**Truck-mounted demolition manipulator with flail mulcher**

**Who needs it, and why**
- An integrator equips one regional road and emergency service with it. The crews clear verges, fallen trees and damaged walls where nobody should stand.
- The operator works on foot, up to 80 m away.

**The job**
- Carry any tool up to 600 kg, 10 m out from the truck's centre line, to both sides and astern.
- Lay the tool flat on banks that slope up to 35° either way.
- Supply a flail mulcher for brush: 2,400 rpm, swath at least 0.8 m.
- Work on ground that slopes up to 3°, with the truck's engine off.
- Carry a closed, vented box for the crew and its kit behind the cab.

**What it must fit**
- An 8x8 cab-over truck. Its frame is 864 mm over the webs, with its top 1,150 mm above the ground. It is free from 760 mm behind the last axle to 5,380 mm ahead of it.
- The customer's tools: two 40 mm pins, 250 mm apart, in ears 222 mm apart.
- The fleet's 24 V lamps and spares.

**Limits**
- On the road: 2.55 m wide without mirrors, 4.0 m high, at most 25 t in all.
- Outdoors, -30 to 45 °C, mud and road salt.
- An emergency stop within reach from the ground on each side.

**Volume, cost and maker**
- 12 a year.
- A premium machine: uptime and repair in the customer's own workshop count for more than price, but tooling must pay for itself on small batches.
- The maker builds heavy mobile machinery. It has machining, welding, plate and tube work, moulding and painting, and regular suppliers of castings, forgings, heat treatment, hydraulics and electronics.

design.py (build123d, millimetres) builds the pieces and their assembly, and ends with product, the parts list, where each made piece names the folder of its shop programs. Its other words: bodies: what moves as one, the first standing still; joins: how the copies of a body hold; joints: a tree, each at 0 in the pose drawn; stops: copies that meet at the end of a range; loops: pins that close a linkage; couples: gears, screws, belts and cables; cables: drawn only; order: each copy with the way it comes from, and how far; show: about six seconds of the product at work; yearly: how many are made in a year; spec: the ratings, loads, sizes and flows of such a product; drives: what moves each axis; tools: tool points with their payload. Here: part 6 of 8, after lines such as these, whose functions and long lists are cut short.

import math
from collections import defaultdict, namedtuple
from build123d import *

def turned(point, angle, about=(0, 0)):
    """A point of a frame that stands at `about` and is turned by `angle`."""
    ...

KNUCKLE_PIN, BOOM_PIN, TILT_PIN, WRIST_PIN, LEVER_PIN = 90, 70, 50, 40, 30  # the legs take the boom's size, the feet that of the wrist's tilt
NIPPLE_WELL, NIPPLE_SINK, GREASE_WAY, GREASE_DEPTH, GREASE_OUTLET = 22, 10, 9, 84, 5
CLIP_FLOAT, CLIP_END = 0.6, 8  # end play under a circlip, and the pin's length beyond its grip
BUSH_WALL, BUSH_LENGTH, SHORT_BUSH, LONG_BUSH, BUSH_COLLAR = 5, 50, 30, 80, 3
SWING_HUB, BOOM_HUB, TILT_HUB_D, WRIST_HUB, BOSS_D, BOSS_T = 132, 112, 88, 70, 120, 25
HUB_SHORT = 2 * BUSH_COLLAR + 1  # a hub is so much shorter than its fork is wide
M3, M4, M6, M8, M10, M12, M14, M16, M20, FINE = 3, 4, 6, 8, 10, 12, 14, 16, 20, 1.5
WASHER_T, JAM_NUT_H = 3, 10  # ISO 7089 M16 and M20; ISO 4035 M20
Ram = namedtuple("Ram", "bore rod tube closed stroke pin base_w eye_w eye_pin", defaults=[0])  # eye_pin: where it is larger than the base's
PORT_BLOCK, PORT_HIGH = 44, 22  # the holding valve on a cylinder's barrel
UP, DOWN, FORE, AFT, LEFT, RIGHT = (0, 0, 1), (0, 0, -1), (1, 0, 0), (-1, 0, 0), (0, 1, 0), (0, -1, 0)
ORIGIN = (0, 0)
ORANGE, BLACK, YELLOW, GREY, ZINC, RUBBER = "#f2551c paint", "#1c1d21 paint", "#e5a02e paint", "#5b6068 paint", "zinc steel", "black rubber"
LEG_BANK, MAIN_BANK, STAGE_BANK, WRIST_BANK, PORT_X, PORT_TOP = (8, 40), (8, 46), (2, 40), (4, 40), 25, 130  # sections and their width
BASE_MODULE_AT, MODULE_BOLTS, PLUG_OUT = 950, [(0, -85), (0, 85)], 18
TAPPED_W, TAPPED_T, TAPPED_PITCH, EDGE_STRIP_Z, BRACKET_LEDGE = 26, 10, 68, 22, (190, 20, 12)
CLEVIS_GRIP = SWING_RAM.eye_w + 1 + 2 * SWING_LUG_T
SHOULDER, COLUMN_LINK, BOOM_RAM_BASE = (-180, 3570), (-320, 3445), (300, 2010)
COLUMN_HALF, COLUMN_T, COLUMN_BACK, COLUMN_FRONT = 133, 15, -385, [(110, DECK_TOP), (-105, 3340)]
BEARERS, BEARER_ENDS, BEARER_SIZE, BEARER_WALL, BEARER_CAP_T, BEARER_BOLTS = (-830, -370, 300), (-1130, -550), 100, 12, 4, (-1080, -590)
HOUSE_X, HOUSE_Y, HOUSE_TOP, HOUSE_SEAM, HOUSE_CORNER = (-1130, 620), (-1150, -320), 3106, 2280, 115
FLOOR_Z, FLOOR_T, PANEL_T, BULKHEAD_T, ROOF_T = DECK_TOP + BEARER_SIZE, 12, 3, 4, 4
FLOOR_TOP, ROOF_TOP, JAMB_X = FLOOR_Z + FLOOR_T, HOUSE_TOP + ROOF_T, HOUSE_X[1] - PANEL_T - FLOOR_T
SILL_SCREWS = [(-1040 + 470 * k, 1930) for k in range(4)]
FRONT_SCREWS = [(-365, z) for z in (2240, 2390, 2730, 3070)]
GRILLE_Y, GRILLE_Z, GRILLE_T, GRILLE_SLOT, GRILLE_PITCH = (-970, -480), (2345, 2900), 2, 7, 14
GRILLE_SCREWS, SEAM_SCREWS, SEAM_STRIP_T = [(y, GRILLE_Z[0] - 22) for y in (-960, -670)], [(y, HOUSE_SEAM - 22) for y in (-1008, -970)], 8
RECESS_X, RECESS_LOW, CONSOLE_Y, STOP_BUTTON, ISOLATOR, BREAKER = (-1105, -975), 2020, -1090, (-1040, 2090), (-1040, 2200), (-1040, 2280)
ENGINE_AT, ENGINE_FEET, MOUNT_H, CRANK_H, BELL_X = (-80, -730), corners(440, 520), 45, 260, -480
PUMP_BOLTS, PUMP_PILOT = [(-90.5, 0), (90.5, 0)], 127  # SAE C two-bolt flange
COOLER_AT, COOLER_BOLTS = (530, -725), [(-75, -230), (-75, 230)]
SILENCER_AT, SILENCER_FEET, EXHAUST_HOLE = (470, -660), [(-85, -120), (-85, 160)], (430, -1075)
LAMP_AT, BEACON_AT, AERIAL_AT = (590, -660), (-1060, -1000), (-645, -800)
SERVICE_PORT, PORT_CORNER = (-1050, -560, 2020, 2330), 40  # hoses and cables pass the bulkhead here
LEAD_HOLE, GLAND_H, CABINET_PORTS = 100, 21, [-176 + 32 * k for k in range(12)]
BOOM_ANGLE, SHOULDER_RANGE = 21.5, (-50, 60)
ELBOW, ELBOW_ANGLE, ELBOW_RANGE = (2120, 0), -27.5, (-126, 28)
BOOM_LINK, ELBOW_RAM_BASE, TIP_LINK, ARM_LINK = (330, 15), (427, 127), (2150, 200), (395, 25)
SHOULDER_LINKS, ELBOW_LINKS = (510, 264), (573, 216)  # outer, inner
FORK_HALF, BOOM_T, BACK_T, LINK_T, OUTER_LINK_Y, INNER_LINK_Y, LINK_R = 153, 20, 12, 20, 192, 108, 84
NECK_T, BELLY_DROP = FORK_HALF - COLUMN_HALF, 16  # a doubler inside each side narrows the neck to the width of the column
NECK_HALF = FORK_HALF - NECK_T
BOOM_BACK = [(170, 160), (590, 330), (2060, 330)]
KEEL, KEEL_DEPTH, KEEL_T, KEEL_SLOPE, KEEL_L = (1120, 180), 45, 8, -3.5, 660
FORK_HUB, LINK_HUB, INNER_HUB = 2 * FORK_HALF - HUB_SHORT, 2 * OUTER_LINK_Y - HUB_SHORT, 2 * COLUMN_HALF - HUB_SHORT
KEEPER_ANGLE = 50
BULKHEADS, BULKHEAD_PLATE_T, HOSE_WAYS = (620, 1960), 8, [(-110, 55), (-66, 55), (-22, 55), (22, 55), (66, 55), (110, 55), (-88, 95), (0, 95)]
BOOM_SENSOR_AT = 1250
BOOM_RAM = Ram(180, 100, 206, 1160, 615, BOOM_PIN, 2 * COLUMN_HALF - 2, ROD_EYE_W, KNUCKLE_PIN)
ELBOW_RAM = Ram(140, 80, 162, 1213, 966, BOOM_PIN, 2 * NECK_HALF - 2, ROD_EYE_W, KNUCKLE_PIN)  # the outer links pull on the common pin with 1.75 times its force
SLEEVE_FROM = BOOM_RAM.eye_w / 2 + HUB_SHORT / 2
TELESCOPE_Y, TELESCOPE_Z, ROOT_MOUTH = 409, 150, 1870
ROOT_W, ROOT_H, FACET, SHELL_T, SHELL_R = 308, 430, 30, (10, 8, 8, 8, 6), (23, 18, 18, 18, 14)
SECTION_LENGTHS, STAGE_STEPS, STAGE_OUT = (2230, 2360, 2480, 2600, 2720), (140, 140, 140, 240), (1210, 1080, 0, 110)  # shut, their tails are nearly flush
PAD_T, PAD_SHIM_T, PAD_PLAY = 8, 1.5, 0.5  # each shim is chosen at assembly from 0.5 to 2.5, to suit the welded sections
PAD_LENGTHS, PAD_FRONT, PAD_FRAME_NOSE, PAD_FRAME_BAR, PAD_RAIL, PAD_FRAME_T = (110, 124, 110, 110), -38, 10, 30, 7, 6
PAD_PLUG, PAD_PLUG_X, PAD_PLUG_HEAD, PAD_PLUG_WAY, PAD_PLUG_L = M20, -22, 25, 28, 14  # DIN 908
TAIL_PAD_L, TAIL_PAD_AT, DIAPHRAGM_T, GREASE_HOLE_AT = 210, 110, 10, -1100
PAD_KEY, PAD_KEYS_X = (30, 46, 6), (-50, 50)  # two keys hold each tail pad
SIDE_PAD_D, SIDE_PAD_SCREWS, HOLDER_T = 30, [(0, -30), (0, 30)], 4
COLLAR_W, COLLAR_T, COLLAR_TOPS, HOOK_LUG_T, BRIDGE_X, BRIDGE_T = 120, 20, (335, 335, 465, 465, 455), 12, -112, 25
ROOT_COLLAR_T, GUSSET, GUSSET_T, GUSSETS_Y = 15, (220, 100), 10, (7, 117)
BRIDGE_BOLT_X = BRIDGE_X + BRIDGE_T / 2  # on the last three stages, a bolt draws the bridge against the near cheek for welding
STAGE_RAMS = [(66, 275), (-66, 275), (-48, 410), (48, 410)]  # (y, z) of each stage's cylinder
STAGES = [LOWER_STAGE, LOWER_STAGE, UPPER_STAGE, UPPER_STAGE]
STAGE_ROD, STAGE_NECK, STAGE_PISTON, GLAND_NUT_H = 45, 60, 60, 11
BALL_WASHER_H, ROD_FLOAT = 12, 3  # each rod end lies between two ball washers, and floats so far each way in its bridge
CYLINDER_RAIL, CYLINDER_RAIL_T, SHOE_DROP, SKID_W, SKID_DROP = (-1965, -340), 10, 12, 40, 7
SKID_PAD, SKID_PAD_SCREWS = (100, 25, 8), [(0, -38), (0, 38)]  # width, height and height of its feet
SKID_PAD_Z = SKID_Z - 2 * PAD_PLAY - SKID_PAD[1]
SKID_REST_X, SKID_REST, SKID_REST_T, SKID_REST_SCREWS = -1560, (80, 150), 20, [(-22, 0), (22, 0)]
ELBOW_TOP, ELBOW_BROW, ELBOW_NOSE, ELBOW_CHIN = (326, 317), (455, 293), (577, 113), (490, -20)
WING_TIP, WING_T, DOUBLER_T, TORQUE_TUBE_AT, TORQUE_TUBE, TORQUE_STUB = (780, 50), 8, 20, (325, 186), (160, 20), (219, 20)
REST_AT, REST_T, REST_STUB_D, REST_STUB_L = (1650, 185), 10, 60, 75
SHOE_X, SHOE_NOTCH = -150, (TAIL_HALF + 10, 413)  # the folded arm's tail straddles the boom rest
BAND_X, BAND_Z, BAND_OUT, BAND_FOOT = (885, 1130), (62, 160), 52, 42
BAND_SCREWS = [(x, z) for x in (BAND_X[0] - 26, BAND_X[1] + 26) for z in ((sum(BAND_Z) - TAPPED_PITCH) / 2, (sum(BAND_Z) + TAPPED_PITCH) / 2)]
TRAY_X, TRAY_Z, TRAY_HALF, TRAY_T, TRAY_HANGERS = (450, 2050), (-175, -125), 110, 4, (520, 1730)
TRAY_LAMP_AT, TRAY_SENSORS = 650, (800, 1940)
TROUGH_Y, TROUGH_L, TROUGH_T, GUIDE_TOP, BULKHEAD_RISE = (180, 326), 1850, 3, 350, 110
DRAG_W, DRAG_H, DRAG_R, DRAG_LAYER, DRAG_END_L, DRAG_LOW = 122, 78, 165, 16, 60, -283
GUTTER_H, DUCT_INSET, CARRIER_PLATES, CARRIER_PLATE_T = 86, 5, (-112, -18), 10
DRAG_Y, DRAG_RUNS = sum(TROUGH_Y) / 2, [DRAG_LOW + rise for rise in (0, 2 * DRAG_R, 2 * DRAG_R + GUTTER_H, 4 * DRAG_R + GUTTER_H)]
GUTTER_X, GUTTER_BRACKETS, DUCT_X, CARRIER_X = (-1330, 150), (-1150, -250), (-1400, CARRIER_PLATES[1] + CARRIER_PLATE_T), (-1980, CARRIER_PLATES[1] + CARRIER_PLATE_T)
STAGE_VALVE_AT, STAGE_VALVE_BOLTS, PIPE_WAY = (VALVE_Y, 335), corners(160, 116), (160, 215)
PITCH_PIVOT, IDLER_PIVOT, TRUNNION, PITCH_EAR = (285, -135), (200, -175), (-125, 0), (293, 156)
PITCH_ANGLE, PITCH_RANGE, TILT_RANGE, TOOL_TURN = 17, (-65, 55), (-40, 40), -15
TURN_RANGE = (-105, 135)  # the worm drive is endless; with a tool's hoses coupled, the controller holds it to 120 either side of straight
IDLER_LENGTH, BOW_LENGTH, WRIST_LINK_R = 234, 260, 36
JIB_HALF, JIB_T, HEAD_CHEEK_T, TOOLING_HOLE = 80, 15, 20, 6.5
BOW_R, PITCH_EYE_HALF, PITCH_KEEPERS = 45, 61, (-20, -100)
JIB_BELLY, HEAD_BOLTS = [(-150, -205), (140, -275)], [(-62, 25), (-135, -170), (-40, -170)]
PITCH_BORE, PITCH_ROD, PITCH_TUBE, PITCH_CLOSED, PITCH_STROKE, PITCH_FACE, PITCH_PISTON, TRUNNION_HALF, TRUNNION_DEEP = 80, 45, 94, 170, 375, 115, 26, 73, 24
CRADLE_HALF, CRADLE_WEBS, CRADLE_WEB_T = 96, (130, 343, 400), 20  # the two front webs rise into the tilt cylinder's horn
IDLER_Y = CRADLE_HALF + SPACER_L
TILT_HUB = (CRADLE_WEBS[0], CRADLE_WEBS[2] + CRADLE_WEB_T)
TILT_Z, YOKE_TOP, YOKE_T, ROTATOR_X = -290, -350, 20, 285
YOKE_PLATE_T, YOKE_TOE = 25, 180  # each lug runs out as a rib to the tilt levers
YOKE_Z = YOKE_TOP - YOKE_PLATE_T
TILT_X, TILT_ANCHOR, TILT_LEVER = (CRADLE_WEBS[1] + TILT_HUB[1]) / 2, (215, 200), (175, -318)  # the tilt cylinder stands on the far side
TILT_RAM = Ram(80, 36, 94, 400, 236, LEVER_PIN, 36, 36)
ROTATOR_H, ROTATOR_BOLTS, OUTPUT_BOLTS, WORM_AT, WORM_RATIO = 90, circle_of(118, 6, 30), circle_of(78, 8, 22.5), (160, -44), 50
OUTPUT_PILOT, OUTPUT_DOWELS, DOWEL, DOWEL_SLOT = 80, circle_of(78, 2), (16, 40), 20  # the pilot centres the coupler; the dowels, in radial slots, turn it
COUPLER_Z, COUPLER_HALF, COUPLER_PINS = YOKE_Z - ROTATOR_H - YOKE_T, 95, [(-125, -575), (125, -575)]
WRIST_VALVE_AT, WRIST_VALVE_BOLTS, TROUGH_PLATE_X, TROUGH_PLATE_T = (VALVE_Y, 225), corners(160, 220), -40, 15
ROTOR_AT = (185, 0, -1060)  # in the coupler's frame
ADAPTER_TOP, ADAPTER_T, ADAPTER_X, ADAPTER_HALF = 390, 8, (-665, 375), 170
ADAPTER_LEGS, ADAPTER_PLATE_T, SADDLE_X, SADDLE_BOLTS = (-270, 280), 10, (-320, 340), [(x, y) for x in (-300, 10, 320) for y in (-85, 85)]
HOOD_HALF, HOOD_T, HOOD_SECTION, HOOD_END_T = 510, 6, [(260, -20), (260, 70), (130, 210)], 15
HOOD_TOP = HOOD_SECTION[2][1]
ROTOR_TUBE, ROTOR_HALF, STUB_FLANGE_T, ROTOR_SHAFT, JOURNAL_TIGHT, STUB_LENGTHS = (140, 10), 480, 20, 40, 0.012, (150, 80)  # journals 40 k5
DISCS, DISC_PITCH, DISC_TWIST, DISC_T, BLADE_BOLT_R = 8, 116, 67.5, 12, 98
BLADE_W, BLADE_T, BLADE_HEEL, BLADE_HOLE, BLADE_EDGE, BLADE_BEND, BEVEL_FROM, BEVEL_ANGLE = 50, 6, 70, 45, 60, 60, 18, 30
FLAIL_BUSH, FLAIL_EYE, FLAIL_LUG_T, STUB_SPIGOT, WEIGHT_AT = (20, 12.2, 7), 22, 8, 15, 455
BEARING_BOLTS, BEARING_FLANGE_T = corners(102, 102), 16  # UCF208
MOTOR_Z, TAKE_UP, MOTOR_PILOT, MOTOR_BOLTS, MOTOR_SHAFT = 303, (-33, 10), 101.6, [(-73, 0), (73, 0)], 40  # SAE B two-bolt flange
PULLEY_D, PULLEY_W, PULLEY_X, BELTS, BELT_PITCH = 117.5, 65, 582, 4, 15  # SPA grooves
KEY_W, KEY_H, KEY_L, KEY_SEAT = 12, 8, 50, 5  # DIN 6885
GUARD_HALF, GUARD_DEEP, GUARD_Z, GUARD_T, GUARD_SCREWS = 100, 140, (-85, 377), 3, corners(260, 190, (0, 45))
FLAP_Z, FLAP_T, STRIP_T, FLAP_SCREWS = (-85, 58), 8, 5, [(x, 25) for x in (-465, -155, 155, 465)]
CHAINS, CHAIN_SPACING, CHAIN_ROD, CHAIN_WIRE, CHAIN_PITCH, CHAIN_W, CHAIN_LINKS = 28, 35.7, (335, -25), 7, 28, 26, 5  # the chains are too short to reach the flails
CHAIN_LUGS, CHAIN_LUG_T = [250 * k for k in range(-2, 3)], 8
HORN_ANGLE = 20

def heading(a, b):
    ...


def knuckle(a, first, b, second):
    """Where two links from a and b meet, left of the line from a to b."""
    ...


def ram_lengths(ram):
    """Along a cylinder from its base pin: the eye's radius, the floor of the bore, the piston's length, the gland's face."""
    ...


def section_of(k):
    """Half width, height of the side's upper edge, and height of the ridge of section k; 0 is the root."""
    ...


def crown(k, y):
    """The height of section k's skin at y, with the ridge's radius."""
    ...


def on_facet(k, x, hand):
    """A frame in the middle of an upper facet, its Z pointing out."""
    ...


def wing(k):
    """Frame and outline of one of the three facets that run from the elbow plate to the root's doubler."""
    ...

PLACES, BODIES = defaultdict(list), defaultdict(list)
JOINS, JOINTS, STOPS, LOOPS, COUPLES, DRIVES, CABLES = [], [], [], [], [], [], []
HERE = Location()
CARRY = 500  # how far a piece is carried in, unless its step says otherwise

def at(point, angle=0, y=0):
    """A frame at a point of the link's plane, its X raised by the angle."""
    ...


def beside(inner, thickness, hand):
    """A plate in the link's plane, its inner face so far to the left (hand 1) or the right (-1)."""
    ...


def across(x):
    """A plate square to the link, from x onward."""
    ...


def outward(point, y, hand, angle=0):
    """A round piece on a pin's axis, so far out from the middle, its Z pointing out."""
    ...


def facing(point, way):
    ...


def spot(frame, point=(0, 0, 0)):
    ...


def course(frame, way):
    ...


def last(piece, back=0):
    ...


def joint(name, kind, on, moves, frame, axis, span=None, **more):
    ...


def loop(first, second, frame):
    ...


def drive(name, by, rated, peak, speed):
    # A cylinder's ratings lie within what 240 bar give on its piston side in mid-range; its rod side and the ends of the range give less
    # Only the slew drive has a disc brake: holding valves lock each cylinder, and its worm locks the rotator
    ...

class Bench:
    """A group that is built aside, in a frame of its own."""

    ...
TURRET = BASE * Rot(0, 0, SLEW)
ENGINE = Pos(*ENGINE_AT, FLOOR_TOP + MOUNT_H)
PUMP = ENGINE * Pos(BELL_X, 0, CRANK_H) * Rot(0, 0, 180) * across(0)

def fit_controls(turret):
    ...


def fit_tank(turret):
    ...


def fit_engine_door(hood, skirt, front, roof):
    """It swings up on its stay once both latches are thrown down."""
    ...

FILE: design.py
def fit_power_unit(machine):
    turret = machine.within(TURRET, "turret")
    fit_controls(turret)
    fit_tank(turret)
    skin = -HOUSE_Y[0]
    tray = Bench("engine tray", TURRET, "turret")
    floor = tray.put("Housing floor", Pos(0, 0, FLOOR_Z))
    tray.put("Housing sill", beside(skin - PANEL_T - FLOOR_T, FLOOR_T, -1), UP, weld=floor)
    wall = tray.put("Housing bulkhead", weld=floor)
    tray.put("Housing jamb", across(JAMB_X), UP, weld=[floor, wall])
    tray.put("Port edging", outward((sum(SERVICE_PORT[:2]) / 2, sum(SERVICE_PORT[2:]) / 2), -HOUSE_Y[1], -1), "wound", clamp=wall)  # a strip that is pushed on round the edge
    tray.put("Console", beside(-CONSOLE_Y - PANEL_T, PANEL_T, -1), UP, weld=[floor, wall])
    for piece, point in (("Stop button", STOP_BUTTON), ("Battery isolator", ISOLATOR), ("Circuit breaker", BREAKER)):
        tray.put(piece, outward(point, -CONSOLE_Y, -1))
        tray.put("Panel nut", outward(point, CONSOLE_Y + PANEL_T, 1), travel=120)
    turret.take(tray, UP)
    turret.screws("Bolt M12x25", HERE, [(x, y) for x in BEARERS for y in BEARER_BOLTS], FLOOR_TOP)
    turret.screws("Engine mount", Pos(*ENGINE_AT), ENGINE_FEET, FLOOR_TOP)
    power = Bench("engine and pump", TURRET, "turret")
    power.put("Diesel engine", ENGINE)
    power.put("Piston pump", PUMP)
    power.screws("Bolt M16x45 with thread lock", PUMP, PUMP_BOLTS, 20)
    turret.take(power, UP, 1300)
    for feet, slide in ((ENGINE_FEET[:2], -400), (ENGINE_FEET[2:], 350)):
        turret.step([turret.copy("Lock nut M12", ENGINE * Pos(*foot, 12)) for foot in feet], [(0, 0, 20), (slide, 0, 0), (0, 0, 1300)])
    turret.put("Cooler", Pos(*COOLER_AT, FLOOR_TOP), FORE)
    turret.screws("Bolt M12x25", Pos(*COOLER_AT, FLOOR_TOP), COOLER_BOLTS, 12)

    hood = Bench("engine hood", TURRET, "turret")
    skirt = hood.put("Housing skirt")
    walls = [hood.put("Housing front", weld=skirt), hood.put("Housing post", beside(skin - PANEL_T, PANEL_T, -1), weld=skirt)]
    roof = hood.put("Housing roof", Pos(0, 0, HOUSE_TOP), weld=walls)
    fit_engine_door(hood, skirt, walls[0], roof)
    hood.put("Grille", across(HOUSE_X[1]), weld=walls[0])
    hood.put("Housing seam strip", across(HOUSE_X[1] - PANEL_T - SEAM_STRIP_T), AFT)
    for points, rise in ((SEAM_SCREWS, 0), (GRILLE_SCREWS, GRILLE_T)):
        hood.screws("Button screw M8x12", across(HOUSE_X[1]), points, rise)
    hood.put("Silencer", Pos(*SILENCER_AT, ROOF_TOP))
    hood.step([hood.copy(piece, Pos(*LAMP_AT, ROOF_TOP)) for piece in ("Work lamp", "Work lamp lens")], UP)
    feet = [LAMP_AT, *[turned(p, 0, SILENCER_AT) for p in SILENCER_FEET]]
    hood.screws("Button screw M8x30", HERE, feet, ROOF_TOP + 8)
    hood.put("Beacon", Pos(*BEACON_AT, ROOF_TOP))
    hood.put("Aerial", Pos(*AERIAL_AT, ROOF_TOP))
    hood.step([hood.copy("Lock nut M8", facing((*p, HOUSE_TOP), DOWN)) for p in (*feet, BEACON_AT, AERIAL_AT)], DOWN, 40)
    hood.screws("Cable gland", Pos(0, LEAD_HOLE), (LAMP_AT, BEACON_AT, AERIAL_AT), ROOF_TOP)
    turret.take(hood, UP, 1300)
    turret.screws("Button screw M8x12", outward(ORIGIN, skin, -1), SILL_SCREWS)
    turret.screws("Button screw M8x12", across(HOUSE_X[1]), FRONT_SCREWS)


HOLDING = "counterbalance valve and cushioned ends"
BOOM = TURRET * at(SHOULDER, BOOM_ANGLE)
ARM = BOOM * at(ELBOW, ELBOW_ANGLE)


def fit_linkage(parent, name, child, fixed, moving, lengths, cylinder, ram, base, halves):
    """The four-bar of shoulder or elbow: outer links from the parent, a welded inner link from the child, and the cylinder on their common pin.
    halves: the half widths of the forks that hold the cylinder's base and the inner link."""
    common = knuckle(moving, lengths[1], fixed, lengths[0])
    pins = {half: (piece, BOOM_PIN, half + BOSS_T) for piece, half in (("Boom pin", FORK_HALF), ("Column pin", COLUMN_HALF))}
    inner = Bench(f"{name} inner link", parent.frame * at(moving, heading(moving, common)), f"{name} inner link")
    tube = inner.put("Inner link hub", outward(ORIGIN, -INNER_HUB / 2, 1))
    plates = inner.pair(f"{name.title()} inner link", INNER_LINK_Y, LINK_T, weld=tube)
    sleeves = [inner.put("Knuckle sleeve", outward((lengths[1], 0), SLEEVE_FROM, hand), weld=plate) for hand, plate in zip((-1, 1), plates)]
    inner.bushes("Boom bush", ORIGIN, INNER_HUB, tube)
    for hand, sleeve in zip((-1, 1), sleeves):
        inner.put("Knuckle bush", outward((lengths[1], 0), -SLEEVE_FROM, -hand), [(0, -hand * (LONG_BUSH + 10), 0), (300, 0, 0)], press=sleeve)
    parent.take(inner, tuple(course(at(ORIGIN, heading(moving, common)), FORE)), 200)
    parent.main_pin(*pins[halves[1]], moving, -1, KEEPER_ANGLE + (BOOM_ANGLE if child == "boom" else ELBOW_ANGLE), child, (0, 0, -CARRY) if child == "arm" else None)
    parts = parent.ram(name, cylinder, ram, base, common, parent.body, f"{name} outer links", way=[course(at(ORIGIN, heading(base, common)), move) for move in [(220, 0, 0)] * (child == "arm") + [(0, 0, -CARRY)]], roll=180 * (child == "boom"))
    parent.main_pin(*pins[halves[0]], base, -1, KEEPER_ANGLE * (child != "boom"))
    outer = parent.within(parent.frame * at(fixed, heading(fixed, common)), f"{name} outer links")
    for hand in (-1, 1):
        link = Bench(f"{name} outer link {'left' if hand > 0 else 'right'}", outer.frame, outer.body)
        plate = link.put(f"{name.title()} outer link", beside(OUTER_LINK_Y, LINK_T, hand))
        for piece, lock, x in (("Pin boss", "Pin lock ring", 0), ("Knuckle boss", "Knuckle lock ring", lengths[0])):
            link.boss(piece, outward((x, 0), OUTER_LINK_Y, hand), plate, hand < 0, lock=lock)
        outer.take(link, [(0, 10 * hand, 0), (0, 0, -300), (CARRY, 0, 0)])
    grip = 2 * (OUTER_LINK_Y + BOSS_T)
    for piece, size, x in (("Link pin", BOOM_PIN, 0), ("Knuckle pin", KNUCKLE_PIN, lengths[0])):
        head, pin = outward((x, 0), grip / 2, -1), Bench(f"{name} {'common' if x else 'link'} pin", outer.frame, outer.body)
        pin.pin(piece, size, head, greased=1)
        pin.put("Grease nipple", outward((x, 0), grip / 2 + CLIP_END - NIPPLE_SINK, 1))
        outer.take(pin, RIGHT)
        outer.keeper_screw(size, head)
        outer.put(f"Circlip {size}", outward((x, 0), grip / 2 + CLIP_FLOAT + 0.05, 1), [(0, 12, 0), (0, 0, -300)], snap=last(piece))
    joint(outer.body, "hinge", parent.body, outer.body, outer.frame, RIGHT)
    joint(inner.body, "hinge", child, inner.body, inner.frame, RIGHT)
    loop(outer.body, inner.body, parent.frame * at(common))
    return parts


def fit_boom(machine):
    bench = Bench("inner boom", BOOM, "boom")
    right = bench.put("Boom side", beside(FORK_HALF, BOOM_T, -1))
    skins = [bench.put("Boom back", way=LEFT, weld=right)]
    neck = bench.put("Neck doubler", beside(NECK_HALF, NECK_T, -1), LEFT, weld=[right, *skins])
    belly = bench.put("Boom belly", way=LEFT, weld=neck)
    skins.append(bench.put("Neck doubler", beside(NECK_HALF, NECK_T, 1), LEFT, weld=[belly, *skins]))
    skins.append(bench.put("Neck diaphragm", at(KEEL, KEEL_SLOPE) * across(-BOOM_T), LEFT, weld=[right, neck, belly, *skins]))
    skins.append(bench.put("Boom keel", at(KEEL, KEEL_SLOPE), LEFT, weld=[right, skins[-1]]))
    skins.append(bench.put("Neck diaphragm", at(KEEL, KEEL_SLOPE) * across(KEEL_L), LEFT, weld=[right, skins[-1]]))
    sides = [right, bench.put("Boom side", beside(FORK_HALF, BOOM_T, 1), LEFT, weld=skins)]
    tip = bench.put("Link hub", outward(TIP_LINK, -LINK_HUB / 2, 1), weld=sides)
    for hand, side in zip((-1, 1), sides):
        for point in (ORIGIN, ELBOW):
            bench.boss("Pin boss", outward(point, FORK_HALF, hand, KEEPER_ANGLE), side, hand < 0)
        for point in (BOOM_LINK, ELBOW_RAM_BASE):
            bench.boss("Neck boss", outward(point, NECK_HALF, hand, KEEPER_ANGLE), [side, last("Neck doubler", hand < 0)], hand < 0, BOSS_T + NECK_T)
        bench.put("Boom doubler", beside(FORK_HALF + BOOM_T, 6, hand), (0, hand, 0), weld=side)
    places = [Pos(0, 0, BOOM_BACK[1][1]) * across(x) for x in BULKHEADS]
    for place, plate in [(place, bench.put("Hose bulkhead", place, UP, weld=skins[0])) for place in places]:
        bench.unions(place, plate)
    bench.bushes("Boom bush", TIP_LINK, LINK_HUB, tip)
    bench.put("Angle sensor", Pos(BOOM_SENSOR_AT, 0, BOOM_BACK[1][1]))
    bench.screws("Button screw M8x16 with thread lock", Pos(BOOM_SENSOR_AT, 0, BOOM_BACK[1][1]), MODULE_BOLTS, 8)
    boom = machine.within(BOOM, "boom")
    boom.take(bench, FORE)
    boom.main_pin("Boom pin", BOOM_PIN, FORK_HALF + BOSS_T, ORIGIN, -1, KEEPER_ANGLE)
    joint("shoulder", "hinge", "turret", "boom", BOOM, RIGHT, SHOULDER_RANGE)
    ram = fit_linkage(machine.within(TURRET, "turret"), "shoulder", "boom", COLUMN_LINK, turned(BOOM_LINK, BOOM_ANGLE, SHOULDER), SHOULDER_LINKS,
                      "Boom cylinder", BOOM_RAM, BOOM_RAM_BASE, (COLUMN_HALF, FORK_HALF))
    drive("shoulder", ram, 180000, 205000, 6)


def stage_name(stage):
    return f"hydraulic extension cylinder {stage.bore}/{STAGE_ROD} x {stage.stroke}, gland mounted, with tail shoe or skid, ports on barrel and rod end, 240 bar, with holding valves and position sensor"


STAGE_VALVE = across(CARRIER_X[1]) * Pos(*STAGE_VALVE_AT)

ORDINALS = ["Root", "First", "Second", "Third", "Fourth"]
SECTION_BODIES = ["arm", "stage 1", "stage 2", "stage 3", "stage 4"]
SECTIONS = [ARM * Pos(ROOT_MOUTH + sum(STAGE_STEPS[:k]) + sum(STAGE_OUT[:k]), TELESCOPE_Y, TELESCOPE_Z) for k in range(5)]
ELBOW_BULKHEAD = at(ELBOW_TOP, heading(ELBOW_TOP, ELBOW_BROW)) * Pos(-BULKHEAD_PLATE_T / 2, 0, 0)
FACETS = [(Rot(roll, 0, 0), hand) for roll in (0, 180) for hand in (-1, 1)]


def weld_elbow(bench, shells):
    side = TELESCOPE_Y - ROOT_W / 2
    doubler = bench.put("Root doubler", beside(side - DOUBLER_T, DOUBLER_T, 1), RIGHT, weld=shells)
    stub = bench.put("Torque stub", at(TORQUE_TUBE_AT) * Rot(0, 0, 90), RIGHT, weld=doubler)
    fork = Bench("elbow fork", ARM, "arm")
    tube = fork.put("Torque tube", at(TORQUE_TUBE_AT) * Rot(0, 0, 90))
    inside = fork.put("Elbow doubler", beside(COLUMN_HALF - COLUMN_T, COLUMN_T, 1), LEFT, weld=tube)
    plates = fork.pair("Elbow plate", COLUMN_HALF, COLUMN_T, weld=tube)
    JOINS.append([plates[1], inside, "weld"])
    pivot = fork.put("Boom hub", outward(ORIGIN, -FORK_HUB / 2, 1), weld=[*plates, inside])
    for hand, plate in zip((-1, 1), plates):
        fork.boss("Pin boss", outward(ARM_LINK, COLUMN_HALF, hand, KEEPER_ANGLE), plate, hand < 0)
    fork.put("Elbow pad", at((255, 175), 45) * beside(COLUMN_HALF + COLUMN_T, 12, -1), weld=plates[0])
    bench.take(fork, RIGHT)
    JOINS.append([plates[1], stub, "weld"])
    for k, piece in enumerate(("Wing roof", "Wing face", "Wing chin")):
        bench.put(piece, wing(k)[0], weld=[plates[0], doubler])
    bulkhead = bench.put("Elbow bulkhead", ELBOW_BULKHEAD * across(-BULKHEAD_PLATE_T / 2), UP, weld=plates)
    bench.put("Hose rail", beside(side - DOUBLER_T - 10, 10, 1), UP, weld=doubler)
    for x, _ in BAND_SCREWS[::2]:
        bench.put("Tapped strip", Pos(x, 0, sum(BAND_Z) / 2) * beside(side - TAPPED_T, TAPPED_T, 1), RIGHT, weld=shells[0])
    bench.put("Rest shoe", across(SHOE_X), UP, weld=shells[1])
    rest = bench.put("Rest plate", at(REST_AT) * beside(side - REST_T, REST_T, 1), RIGHT, weld=shells)
    bench.put("Rest stub", at(REST_AT, y=side - REST_T) * Rot(0, 0, -90), RIGHT, weld=rest)
    hangers = [bench.put("Tray hanger", Pos(0, TELESCOPE_Y, 0) * across(x), DOWN, weld=shells[0]) for x in TRAY_HANGERS]
    bench.put("Hose tray", Pos(0, TELESCOPE_Y, 0), DOWN, weld=hangers)
    bench.put("Boom bush", outward(ORIGIN, FORK_HUB / 2, -1), press=pivot)
    bench.put("Boom bush", outward(ORIGIN, FORK_HUB / 2, 1), [(0, 60, 0), (0, 0, -300)], press=pivot)
    bench.unions(ELBOW_BULKHEAD * across(-BULKHEAD_PLATE_T / 2) * Pos(0, BULKHEAD_RISE), bulkhead)
    bench.put("Hose band", Pos(0, side, 0), RIGHT)
    bench.screws("Button screw M8x12", outward(ORIGIN, TAPPED_T + TRAY_T - side, -1), BAND_SCREWS)
    bench.put("Arm lamp", Pos(TRAY_LAMP_AT, TELESCOPE_Y, TRAY_Z[0]) * Rot(180, 0, 0))
    for piece, x in zip(("Angle sensor", "Length sensor"), TRAY_SENSORS):
        under = Pos(x, TELESCOPE_Y, TRAY_Z[0]) * Rot(180, 0, -90)
        bench.put(piece, under)
        bench.screws("Button screw M8x30", under, MODULE_BOLTS, 8)
    studs = [(TRAY_LAMP_AT, 0), *[(x + along, 0) for x in TRAY_SENSORS for _, along in MODULE_BOLTS]]
    bench.screws("Lock nut M8", Pos(0, TELESCOPE_Y, TRAY_Z[0]), studs, TRAY_T, 60, (0, -CARRY, 0))


def weld_carrier(bench, cheek):
    carrier = Bench("hose carrier", bench.frame, bench.body)
    duct = carrier.put("Carrier duct")
    carrier.put("Drag chain end", Pos(DUCT_X[0], DRAG_Y, DRAG_RUNS[1]), weld=duct)
    gutter = carrier.put("Carrier gutter", weld=duct)
    carrier.put("Drag chain end", Pos(CARRIER_PLATES[0] - DRAG_END_L, DRAG_Y, DRAG_RUNS[2]), weld=gutter)
    for x in CARRIER_PLATES:
        carrier.put("Carrier plate", across(x), weld=[duct, gutter, cheek])
    bench.take(carrier, LEFT)
    bench.put("Stage valve", STAGE_VALVE)
    bench.screws("Bolt M8x20", STAGE_VALVE, STAGE_VALVE_BOLTS, 12)


def build_section(k):
    bench = Bench(f"{ORDINALS[k].lower()} section", SECTIONS[k], SECTION_BODIES[k])
    shell = "Root shell" if k == 0 else f"{ORDINALS[k]} stage shell"
    lower = bench.put(shell, Rot(180, 0, 0))
    tail = TAIL_PAD_AT - SECTION_LENGTHS[k]
    inside = [bench.put(f"{ORDINALS[k]} diaphragm", across(-SECTION_LENGTHS[k]), UP, weld=lower)] if k else []
    shells = [lower, bench.put(shell, weld=[lower, *inside])]
    seats = [roll * on_facet(k, tail, hand) for roll, hand in FACETS * (k > 0)]
    for seat in seats:
        for x in PAD_KEYS_X:
            bench.put("Pad key", seat * Pos(x, 0, 0), weld=shells[seat.position.Z > 0])
    if k == 4:
        weld_jib(bench, shells)
    else:
        plate = bench.put(f"{ORDINALS[k]} bridge", across(BRIDGE_X), UP, weld=shells[1])
    if k == 0:
        for y in GUSSETS_Y:
            bench.put("Bridge gusset", Pos(BRIDGE_X, 0, crown(0, y)) * beside(y, GUSSET_T, 1), UP, weld=[plate, shells[1]])
        right = bench.put("Root collar cheek", Pos(-COLLAR_W / 2, 0, 0) * Rot(0, 0, 180), RIGHT, weld=shells)
        bench.put("Root collar cheek", Pos(-COLLAR_W / 2, 0, 0), LEFT, weld=[*shells, right])
        gutter = bench.put("Root gutter", way=LEFT, weld=[bench.put("Gutter bracket", across(x), LEFT, weld=lower) for x in GUTTER_BRACKETS])
        bench.put("Drag chain end", Pos(GUTTER_X[1] - DRAG_END_L, DRAG_Y, DRAG_RUNS[0]), weld=gutter)
        for hand in (-1, 1):
            bench.put("Cylinder rail", beside(STAGE_RAMS[0][0] - CYLINDER_RAIL_T, CYLINDER_RAIL_T, hand), UP, weld=shells[1])
        bench.put("Skid rest post", Pos(SKID_REST_X, 0, 0) * beside(-COLLAR_T / 2, COLLAR_T, 1), UP, weld=shells[1])
        weld_elbow(bench.within(ARM), shells)
    elif k < 4:
        lug = bench.put("Hook lug", Pos(-COLLAR_W / 2, 0, -crown(k, 0)) * beside(-HOOK_LUG_T / 2, HOOK_LUG_T, 1), DOWN, weld=lower)
        for hand in (-1, 1):
            bench.put(f"{ORDINALS[k]} collar cheek", Pos(-COLLAR_W / 2, 0, 0) * Rot(0, 0, 90 - 90 * hand), (0, hand, 0), weld=[*shells, plate, lug])
    if k == 2:
        weld_carrier(bench, last("Second collar cheek"))
    if k > 1:
        flank = outward((BRIDGE_BOLT_X, STAGE_RAMS[k - 1][1]), section_of(k)[0] + JIB_T * (k == 4) + COLLAR_T, -1)
        bench.put("Washer M16", flank)
        bench.put("Bolt M16x45 with thread lock", flank * Pos(0, 0, WASHER_T))
    if k in (1, 2):
        top = Pos(BRIDGE_X + BRIDGE_T / 2, STAGE_RAMS[k + 1][0], SKID_PAD_Z)
        bench.put("Skid pad", top * across(-BRIDGE_T / 2), UP)
        bench.screws("Button screw M8x16 with thread lock", top, SKID_PAD_SCREWS, SKID_PAD[2])
    for seat in seats:  # grease keeps them on until the section before shuts them in
        bench.put(f"{ORDINALS[k]} tail shim", seat, travel=30)
        bench.put(f"{ORDINALS[k]} tail pad", seat * Pos(0, 0, PAD_SHIM_T), travel=30)
    return bench


def fit_arm(machine):
    arm = machine.within(ARM, "arm")
    arm.take(build_section(0), FORE)
    machine.within(BOOM, "boom").main_pin("Boom pin", BOOM_PIN, FORK_HALF + BOSS_T, ELBOW, -1, KEEPER_ANGLE, clip_from=(0, 0, -CARRY))
    joint("elbow", "hinge", "boom", "arm", ARM, RIGHT, ELBOW_RANGE)
    ram = fit_linkage(machine.within(BOOM, "boom"), "elbow", "arm", TIP_LINK, turned(ARM_LINK, ELBOW_ANGLE, ELBOW), ELBOW_LINKS,
                      "Elbow cylinder", ELBOW_RAM, ELBOW_RAM_BASE, (FORK_HALF, COLUMN_HALF))
    drive("elbow", ram, 125000, 140000, 8)
    for k, (y, z) in enumerate(STAGE_RAMS):
        outer, inner = machine.within(SECTIONS[k], SECTION_BODIES[k]), machine.within(SECTIONS[k + 1], SECTION_BODIES[k + 1])
        barrel, rod = ("Stage", "Stage") if k < 2 else ("Upper stage", "Upper stage" if k == 2 else "Last stage")
        ram = outer.step([outer.copy(f"{barrel} cylinder barrel", Pos(BRIDGE_X, y, z)), inner.copy(f"{rod} cylinder rod", Pos(BRIDGE_X, y, z))], AFT, STAGE_STEPS[k] + STAGE_OUT[k] + 70)
        for nut in (0, GLAND_NUT_H):  # the second locks the first
            outer.put("Gland nut", across(BRIDGE_X + BRIDGE_T + nut) * Pos(y, z), travel=STAGES[k].barrel)
        inner.put("Ball washer", across(BRIDGE_X) * Pos(y, z) * Rot(180, 0, 0), FORE)
        section, pads = build_section(k + 1), [roll * on_facet(k, 0, hand) for roll, hand in FACETS]
        sides = [outward((-COLLAR_W / 2, 0), section_of(k)[0], hand) for hand in (-1, 1)]
        mouth = section.within(outer.frame, outer.body)
        for wall in (pad * Pos(0, 0, -SHELL_T[k]) for pad in pads):  # stuck on the stage with grease, they ride in with it
            for kind, deep in (("pad", PAD_T + PAD_SHIM_T), ("shim", PAD_SHIM_T)):
                mouth.put(f"{'Wide' if k < 2 else ORDINALS[k + 1]} mouth {kind}", wall * Pos(PAD_FRONT - PAD_LENGTHS[k] / 2, 0, -deep) * Rot(0, 0, 90 * (k == 1)), travel=100)
            mouth.put(f"{ORDINALS[k + 1]} mouth frame", wall * Pos(0, 0, -PAD_FRAME_T), travel=100)
        for side in sides * (k == 0):
            mouth.put("Root side pad", side * Pos(0, 0, -SHELL_T[k] - PAD_T - PAD_SHIM_T), travel=100)
        for side in sides * (k > 0):
            outer.put("Side pad", side * Pos(0, 0, COLLAR_T) * Rot(0, -90, 0), [course(side, (0, 0, 40)), (0, 0, -CARRY)])
            outer.put("Side pad holder", side * Pos(0, 0, COLLAR_T), DOWN)
            outer.screws("Button screw M8x16 with thread lock", side, SIDE_PAD_SCREWS, COLLAR_T + HOLDER_T, 32, (0, 0, -CARRY))
        outer.take(section, FORE, SECTION_LENGTHS[k + 1])
        for pad in (place * Pos(PAD_PLUG_X, 0, 0) for place in pads):
            aside = spot(pad, (0, 0, 17))[1]
            way = [(200, 0, 0), (0, math.copysign(CARRY, aside), 0)] if k == 0 else [(15, 0, 40), (0, -aside, 0), (0, 0, CARRY)]
            outer.put("Screw plug with thread lock", pad, [course(pad, (0, 0, 17)), *way] if pad.position.Z > 0 else None, travel=60)
        for side in sides * (k == 0):
            outer.screws("Button screw M8x30", side, SIDE_PAD_SCREWS, ROOT_COLLAR_T, 32, (0, 0, CARRY))
        inner.put("Ball washer", across(BRIDGE_X + BRIDGE_T) * Pos(y, z), travel=60)
        inner.nuts(across(BRIDGE_X + BRIDGE_T + BALL_WASHER_H), [(y, z)])  # run up by hand on the greased washers, and locked by the jam nut
        joint(f"telescope {k + 1}", "slide", outer.body, inner.body, outer.frame, FORE, (-STAGE_OUT[k], STAGES[k].stroke - STAGE_OUT[k]))
        drive(f"telescope {k + 1}", ram, 54000, 92000, 250)
    rest = machine.within(SECTIONS[0] * Pos(SKID_REST_X, 0, SKID_PAD_Z + SKID_PAD[1]), "arm")
    rest.put("Skid rest", Pos(0, 0, -SKID_REST_T))
    rest.screws("Button screw M8x30", HERE, SKID_REST_SCREWS)


PITCH_CYLINDER = f"hydraulic cylinder {PITCH_BORE}/{PITCH_ROD} x {PITCH_STROKE}, trunnion mounted, 240 bar, with counterbalance valve and position sensor"
ROTATOR = f"slewing worm gearbox {WORM_RATIO}:1, self-locking, ball race 220, with 160 cm3 orbital motor and encoder, 6000 N m"
JIB = SECTIONS[4]
CRADLE = JIB * at(PITCH_PIVOT, PITCH_ANGLE)
TOOL = CRADLE * Pos(ROTATOR_X, 0, 0) * Rot(0, 0, TOOL_TURN)
WRIST_VALVE = across(TROUGH_PLATE_X + TROUGH_PLATE_T) * Pos(*WRIST_VALVE_AT)
EAR_POINT = turned(PITCH_EAR, PITCH_ANGLE, PITCH_PIVOT)
ROD_POINT = knuckle(IDLER_PIVOT, IDLER_LENGTH, EAR_POINT, BOW_LENGTH)


def weld_jib(bench, shells):
    """The head of the last stage, with the pitch cylinder inside it."""
    plates = bench.pair("Jib plate", JIB_HALF, JIB_T, weld=shells)
    slope = at(JIB_BELLY[0], heading(*JIB_BELLY))
    belly = bench.put("Jib belly", slope, DOWN, weld=plates)
    bench.put("Hook lug", slope * Pos(COLLAR_W / 2, 0, 0) * beside(-HOOK_LUG_T / 2, HOOK_LUG_T, 1), DOWN, weld=belly)
    hubs = {point: bench.put("Wrist hub", outward(point, HUB_SHORT / 2 - CRADLE_HALF, 1), weld=plates) for point in (IDLER_PIVOT, PITCH_PIVOT)}
    head = Bench("rod bracket", JIB, bench.body)
    plate = head.put("Fourth bridge", across(BRIDGE_X))
    cheeks = head.pair("Head cheek", JIB_HALF + JIB_T, HEAD_CHEEK_T, weld=plate)
    holder = head.put("Trough plate", across(TROUGH_PLATE_X), LEFT, weld=cheeks[1])
    trough = head.put("Hose trough", Pos(TROUGH_PLATE_X, 0, 0), AFT, weld=holder)
    head.put("Drag chain end", Pos(TROUGH_PLATE_X - TROUGH_L, DRAG_Y, DRAG_RUNS[3]), weld=trough)
    bench.take(head, UP)
    JOINS.extend([cheek, side, "weld"] for cheek, side in zip(cheeks, plates))  # the bolts draw the cheeks up; a fillet round each takes the last cylinder's thrust
    for point, seat in hubs.items():
        bench.bushes("Wrist bush", point, 2 * CRADLE_HALF - HUB_SHORT, seat)
    outside = JIB_HALF + JIB_T + HEAD_CHEEK_T
    for hand in (-1, 1):
        bench.step([bench.copy("Washer M16", outward(p, outside, hand)) for p in HEAD_BOLTS], (0, hand, 0), 10)
        bench.step([bench.copy("Bolt M16x45 with thread lock", outward(p, outside + 3, hand)) for p in HEAD_BOLTS], (0, hand, 0), 46)
    ram = bench.ram("pitch", "Pitch cylinder", Ram(PITCH_BORE, PITCH_ROD, PITCH_TUBE, PITCH_CLOSED, PITCH_STROKE, WRIST_PIN, 0, 0), TRUNNION, ROD_POINT, bench.body, "idlers",
                    way=tuple(course(at(ORIGIN, heading(TRUNNION, ROD_POINT)), FORE)))
    for hand in (-1, 1):
        bench.pin("Trunnion pin", WRIST_PIN, outward(TRUNNION, outside, hand, -90), flange=True)
    bench.put("Wrist valve", WRIST_VALVE)
    bench.screws("Bolt M8x20", WRIST_VALVE, WRIST_VALVE_BOLTS, 12)
    drive("tool pitch", ram, 15000, 21000, 25)


def fit_wrist(machine):
    bench = Bench("cradle", CRADLE, "cradle")
    tube = bench.put("Tilt hub", Pos(0, 0, TILT_Z) * across(CRADLE_WEBS[0]))
    webs = [bench.put("Cradle web", across(CRADLE_WEBS[0]), AFT, weld=tube), *[bench.put("Tilt horn", across(x), weld=tube) for x in CRADLE_WEBS[1:]]]
    bench.pair("Cradle side", CRADLE_HALF, JIB_T, weld=webs)
    for x, way in zip(TILT_HUB, (AFT, FORE)):
        bench.put("Tilt bush", facing((x, 0, TILT_Z), way), press=tube)
    cradle, jib = machine.within(CRADLE, "cradle"), machine.within(JIB, "idlers")
    cradle.take(bench, FORE)
    cradle.pin("Cradle pin", WRIST_PIN, outward(ORIGIN, CRADLE_HALF + JIB_T, -1, PITCH_KEEPERS[0]), flange=True, greased=1)
    bow, wide = Bench("bow", JIB * at(ROD_POINT, heading(ROD_POINT, EAR_POINT)), "bow links"), 2 * CRADLE_HALF - HUB_SHORT
    links = bow.pair("Bow link", JIB_HALF, JIB_T, weld=bow.put("Bow bridge", Pos(BOW_LENGTH / 2, 0, 55)))
    ear = bow.put("Wrist hub", outward((BOW_LENGTH, 0), -wide / 2, 1), weld=links)
    for hand, sleeve in [(hand, bow.put("Bow sleeve", outward(ORIGIN, wide / 2 - SHORT_BUSH - 1, hand), weld=link)) for hand, link in zip((-1, 1), links)]:
        bow.put("Wrist bush", outward(ORIGIN, wide / 2, hand), press=sleeve)
    bow.bushes("Wrist bush", (BOW_LENGTH, 0), wide, ear)
    jib.take(bow, (-1, 0, 2))
    cradle.pin("Cradle pin", WRIST_PIN, outward(PITCH_EAR, CRADLE_HALF + JIB_T, -1, PITCH_KEEPERS[1]), flange=True, greased=1)
    for hand in (-1, 1):
        idler = Bench(f"{'left' if hand > 0 else 'right'} idler", JIB * at(IDLER_PIVOT, heading(IDLER_PIVOT, ROD_POINT)), "idlers")
        link = idler.put("Idler link", beside(IDLER_Y, JIB_T, hand))
        for x in (0, IDLER_LENGTH):
            idler.put("Spacer sleeve", outward((x, 0), -IDLER_Y, -hand), weld=link)
        jib.take(idler, [(0, 60 * hand, 0), (0, 0, -CARRY)])
    for point, other in ((IDLER_PIVOT, ROD_POINT), (ROD_POINT, IDLER_PIVOT)):
        jib.pin("Idler pin", WRIST_PIN, outward(point, IDLER_Y + JIB_T, -1, heading(point, other)), flange=True, clip=2 * (IDLER_Y + JIB_T), greased=2)
    joint("tool pitch", "hinge", SECTION_BODIES[4], "cradle", CRADLE, RIGHT, PITCH_RANGE)
    joint("idlers", "hinge", SECTION_BODIES[4], "idlers", JIB * at(IDLER_PIVOT), RIGHT)
    joint("bow links", "hinge", "cradle", "bow links", JIB * at(EAR_POINT), RIGHT)
    loop("idlers", "bow links", JIB * at(ROD_POINT))

    yoke = Bench("rotator", CRADLE, "yoke")
    centre = Pos(ROTATOR_X, 0, YOKE_Z)
    plate = yoke.put("Yoke plate", centre)
    for x in (TILT_HUB[0] - HUB_SHORT / 2 - YOKE_T, TILT_HUB[1] + HUB_SHORT / 2):
        yoke.put("Yoke lug", Pos(0, 0, TILT_Z) * across(x), UP, weld=plate)
    for x in (TILT_X - CLEVIS_GRIP / 2, TILT_X + CLEVIS_GRIP / 2 - YOKE_T):
        yoke.put("Tilt lever", across(x) * Pos(*TILT_LEVER), UP, weld=plate)
    worm = centre * outward(WORM_AT, 0, -1)
    gear, flange = Bench("worm drive", CRADLE, "yoke"), TOOL * Pos(0, 0, COUPLER_Z) * Rot(180, 0, 0)
    unit = gear.step([gear.copy("Rotator housing", centre), gear.copy("Rotator worm wheel", centre * Rot(0, 0, TOOL_TURN), "tool"), gear.copy("Rotator worm", worm, "worm")], DOWN)
    for point in OUTPUT_DOWELS:  # pressed in while the drive's back is still open
        gear.within(flange, "tool").put("Coupler dowel", Pos(*point, -DOWEL[1]), press=unit[1])
    yoke.take(gear, DOWN)
    yoke.screws("Bolt M16x45 with thread lock", centre, ROTATOR_BOLTS, YOKE_PLATE_T)
    coupler = Bench("coupler", TOOL, "tool")
    coupler.pair("Coupler cheek", COUPLER_HALF, JIB_T, way=DOWN, weld=coupler.put("Coupler plate", Pos(0, 0, COUPLER_Z)))
    yoke.take(coupler, DOWN)
    yoke.within(flange, "tool").screws("Bolt M16x45 with thread lock", HERE, OUTPUT_BOLTS)
    cradle.take(yoke, DOWN)
    cradle.pin("Tilt pin", TILT_PIN, Pos(0, 0, TILT_Z) * across(TILT_HUB[1] + HUB_SHORT / 2 + YOKE_T), flange=True, greased=1, body="yoke")
    joint("wrist tilt", "hinge", "cradle", "yoke", CRADLE * Pos(ROTATOR_X, 0, TILT_Z), FORE, TILT_RANGE)
    crosswise = machine.within(CRADLE * Pos(TILT_X, 0, 0) * Rot(0, 0, 90))
    drive("wrist tilt", crosswise.ram("tilt", "Tilt cylinder", TILT_RAM, TILT_ANCHOR, TILT_LEVER, "cradle", "yoke", way=FORE), 14000, 19000, 20)
    for point, body, lug in ((TILT_ANCHOR, "cradle", "Tilt horn"), (TILT_LEVER, "yoke", "Tilt lever")):
        crosswise.pin("Clevis pin", LEVER_PIN, outward(point, CLEVIS_GRIP / 2, -1), clip=CLEVIS_GRIP, body=body, press=last(lug))
    joint("wrist rotation", "hinge", "yoke", "tool", CRADLE * centre * Pos(0, 0, WORM_AT[1]), UP, TURN_RANGE)
    joint("worm", "hinge", "yoke", "worm", CRADLE * worm, UP)
    COUPLES.append({"follows": "worm", "drive": "wrist rotation", "ratio": WORM_RATIO, "between": [unit[2], unit[1]], "unit": True})
    drive("wrist rotation", (unit[0], unit[2]), 5000, 6000, 42)


ROTOR_BEARING = "four-bolt flanged ball bearing, shaft 40 with set screws, bolts 102 apart, triple-lip seals, 2800 rpm"
ROTOR_MOTOR = "hydraulic axial piston motor 35 cm3, 240 bar, 2400 rpm, SAE B, with belt bearing"
MULCHER = TOOL * Pos(*ROTOR_AT)
HOSE_HORN = at((ADAPTER_X[1] - 4, ADAPTER_TOP), HORN_ANGLE)


def endwise(x, hand):
    """A frame on the rotor's axis, so far toward one end, its Z pointing out and its Y up."""
    return Rot(0, 0, 90 - 90 * hand) * across(x)


def build_rotor():
    bench = Bench("rotor", MULCHER, "rotor")
    tube = bench.put("Rotor tube")
    discs = [across((k - (DISCS - 1) / 2) * DISC_PITCH) * Rot(0, 0, k * DISC_TWIST) for k in range(DISCS)]
    for disc in discs:
        bench.put("Rotor disc", disc * Pos(0, 0, -DISC_T / 2), travel=2 * ROTOR_HALF, weld=tube)
    stubs = [bench.put(piece, endwise(-ROTOR_HALF - STUB_FLANGE_T, -hand) * Rot(0, 0, 180), (hand, 0, 0), weld=tube) for piece, hand in (("Rotor drive stub", -1), ("Rotor idle stub", 1))]
    faces, (_, _, gap) = [disc * Rot(0, flip, 0) * Pos(0, 0, DISC_T / 2) for disc in discs for flip in (0, 180)], FLAIL_BUSH
    for face in faces:
        bench.put("Flail lug", face * Pos(0, 0, gap), tuple(course(face, FORE)), weld=tube)
    for place in (Pos(hand * WEIGHT_AT - disc.position.X, 0, 0) * disc * Rot(0, 0, 90) * Pos(0, 0, -DISC_T / 2) for hand, disc in ((-1, discs[0]), (1, discs[-1]))):
        bench.put("Balance weight", place, tuple(course(place, FORE)), weld=tube)
    for k, ear in enumerate((face * Pos(BLADE_BOLT_R, 0, 0) for face in faces), 1):  # the rotor's speed throws each flail out, and a stone swings it back
        flail = Bench(f"flail {k}", MULCHER, "rotor")
        flail.put("Flail blade", ear * Pos(BLADE_HOLE, 0, (gap - BLADE_T) / 2) * Rot(0, -BLADE_BEND, 0), body=flail.name)
        flail.put("Flail bush", ear, tuple(course(ear, DOWN)))
        bench.take(flail, tuple(course(ear, FORE)))
        bench.put("Bolt M12x50", ear * Pos(0, 0, gap + FLAIL_LUG_T), [course(ear, (0, 0, 51)), course(ear, (0, CARRY, 0))])
        bench.put("Lock nut M12", ear * Pos(0, 0, -DISC_T) * Rot(180, 0, 0), [course(ear, (0, 0, -25)), course(ear, (0, CARRY, 0))])
        joint(flail.name, "hinge", "rotor", flail.name, MULCHER * ear * Pos(0, 0, gap / 2), UP, slack=True, holds_by="load")
    return bench, stubs

def fit_mulcher(machine):
    bench = Bench("mulcher", MULCHER, "tool")
    hood = bench.put("Mulcher hood")
    bench.put("Hood drive end", across(-HOOD_HALF - HOOD_END_T), AFT, weld=hood)
    bench.put("Hood idle end", across(HOOD_HALF), FORE, weld=hood)
    lugs = [bench.put("Chain lug", across(x - CHAIN_LUG_T / 2), LEFT, weld=hood) for x in CHAIN_LUGS]
    bench.put("Chain roof", way=LEFT, weld=[hood, *lugs])
    adapter = Bench("adapter", MULCHER, "tool")
    saddle = adapter.put("Adapter saddle", Pos(0, 0, HOOD_TOP))
    posts = [adapter.put("Adapter leg", across(x), UP, weld=saddle) for x in ADAPTER_LEGS]
    posts.append(adapter.put("Adapter spine", beside(50, ADAPTER_PLATE_T, -1), UP, weld=[saddle, *posts]))
    deck = adapter.put("Adapter deck", weld=posts)
    adapter.put("Hose horn", HOSE_HORN, weld=deck)
    adapter.within(TOOL).pair("Adapter ear", COUPLER_HALF + JIB_T + 1, JIB_T, way=UP, weld=deck)
    motor = Pos(0, 0, MOTOR_Z) * endwise(-HOOD_HALF, 1) * Rot(0, 0, 180)
    unit = bench.step([bench.copy("Rotor motor", motor), bench.copy("Rotor motor shaft", motor, "motor pulley")], FORE)
    bench.screws("Bolt M12x50", motor, MOTOR_BOLTS, BEARING_FLANGE_T)
    bench.screws("Lock nut M12", motor * Rot(180, 0, 0), MOTOR_BOLTS, HOOD_END_T)
    bench.take(adapter, UP)
    for hand in (-1, 1):
        bench.screws("Bolt M12x40", HERE, [p for p in SADDLE_BOLTS if p[1] * hand > 0], HOOD_TOP + ADAPTER_PLATE_T, 40, (0, hand * 300, 0))
    bench.screws("Lock nut M12", Rot(180, 0, 0), SADDLE_BOLTS, HOOD_T - HOOD_TOP)
    rotor, stubs = build_rotor()
    bench.take(rotor, DOWN)
    for hand, stub in zip((-1, 1), stubs):
        wall = endwise(HOOD_HALF + HOOD_END_T, hand)
        bench.step([bench.copy("Rotor bearing housing", wall), bench.copy("Rotor bearing inner ring", wall, "rotor", press=stub)], (hand, 0, 0))  # two set screws in the ring lock it too
        bench.screws("Bearing bolt with thread lock", wall, BEARING_BOLTS, BEARING_FLANGE_T)
    drive_end = endwise(PULLEY_X, -1)
    bench.put("Rotor key", drive_end * Pos(0, 0, PULLEY_W / 2) * across(ROTOR_SHAFT / 2 - KEY_SEAT), body="rotor", press=stubs[0])
    # Each pulley slides over shaft and key by hand; the two grub screws of its taper bush then clamp it
    pulleys = [bench.put("Pulley", drive_end, body="rotor", clamp=stubs[0]), bench.put("Pulley", Pos(0, 0, MOTOR_Z) * drive_end, body="motor pulley", clamp=unit[1])]
    belt = bench.put("Drive belt", drive_end, "wound")  # laid over the pulleys with the motor lowered in its slots
    guard = Bench("belt guard", MULCHER * endwise(HOOD_HALF + HOOD_END_T, -1), "tool")
    shell = guard.put("Belt guard")
    for y, way in ((GUARD_Z[0], RIGHT), (GUARD_Z[1] + GUARD_T, LEFT)):
        guard.put("Guard cap", Pos(0, y, 0) * Rot(90, 0, 0), way, weld=shell)
    bench.take(guard, AFT)
    bench.within(guard.frame).screws("Button screw M8x16 with thread lock", HERE, GUARD_SCREWS, GUARD_T)
    front = HOOD_SECTION[0][0]
    bench.put("Rubber flap", beside(front, FLAP_T, -1))
    bench.put("Flap strip", beside(front + FLAP_T, STRIP_T, -1))
    bench.screws("Button screw M8x30", beside(front + FLAP_T, STRIP_T, -1), FLAP_SCREWS, STRIP_T)
    bench.screws("Lock nut M8", beside(front, FLAP_T, -1) * Rot(0, 180, 0), FLAP_SCREWS, HOOD_T, 15, (0, 0, -CARRY))
    rod = bench.put("Chain rod", across(CHAIN_LUGS[-1] + 20) * Pos(*CHAIN_ROD), travel=1100)
    for hand in (-1, 1):
        bench.put("Lock nut M10", Pos(0, *CHAIN_ROD) * endwise(CHAIN_LUGS[-1] + CHAIN_LUG_T / 2, hand))
    plumb = Rot(0, BOOM_ANGLE + ELBOW_ANGLE + PITCH_ANGLE, 0)
    bench.step([bench.copy("Curtain chain", Pos((k - (CHAINS - 1) / 2) * CHAIN_SPACING, CHAIN_ROD[0], CHAIN_ROD[1] + (M10 + CHAIN_WIRE) / 2 + 0.05) * plumb, linked=rod) for k in range(CHAINS)], "threaded")
    tool = machine.within(TOOL, "tool")
    tool.take(bench, DOWN)
    for point in COUPLER_PINS:
        tool.pin("Coupler pin", WRIST_PIN, outward(point, COUPLER_HALF + 2 * JIB_T + 1, -1, -90), flange=True)
    joint("rotor", "hinge", "tool", "rotor", MULCHER, FORE)
    joint("motor pulley", "hinge", "tool", "motor pulley", MULCHER * Pos(-HOOD_HALF, 0, MOTOR_Z), FORE)
    COUPLES.append({"follows": "motor pulley", "drive": "rotor", "between": pulleys[::-1], "belt": belt})
    DRIVES.append({"joint": "rotor", "by": unit, "rated": 100, "peak": 125, "speed": 14400})


def marks(body, frame):
    """Gives the stops of a hose on that body: a point of the frame and, if it is held there, its direction."""
    return lambda x, y, z, way=None: (body, Vector(spot(frame, (x, y, z))), way and Vector(course(frame, way)))


def run(diameter, *stops, finish=RUBBER):
    points = [stop[1] for stop in stops]
    chords = [(b - a).normalized() for a, b in zip(points, points[1:])]
    ways = [stop[2] or before + after for stop, before, after in zip(stops, [chords[0], *chords], [*chords, chords[-1]])]
    CABLES.append({"d": diameter, "finish": finish, "through": [[stop[0], [round(v, 1) for v in stop[1]], [round(v, 3) for v in way.normalized()]] for stop, way in zip(stops, ways)]})


def valve_port(valve, bank, section, side):
    return valve(side * PORT_X, (section - (bank[0] - 1) / 2) * bank[1], PORT_TOP, UP)


def ram_port(name, piece, ram, side, k=0, behind=False):
    """One of the two ports of a cylinder's holding valve, or between them (side 0) its sensor's plug; on top or from the base end."""
    barrel, start = marks(f"{name} barrel", PLACES[f"{piece} cylinder barrel"][k]), ram_lengths(ram)[1] + 20
    if behind:
        return [barrel(x, side * PORT_BLOCK / 4, ram.tube / 2 + PORT_HIGH / 2, FORE) for x in (0, start)]
    return [barrel(start + (3 + 1.5 * side) * PORT_BLOCK / 4, 0, ram.tube / 2 + PORT_HIGH, DOWN)]
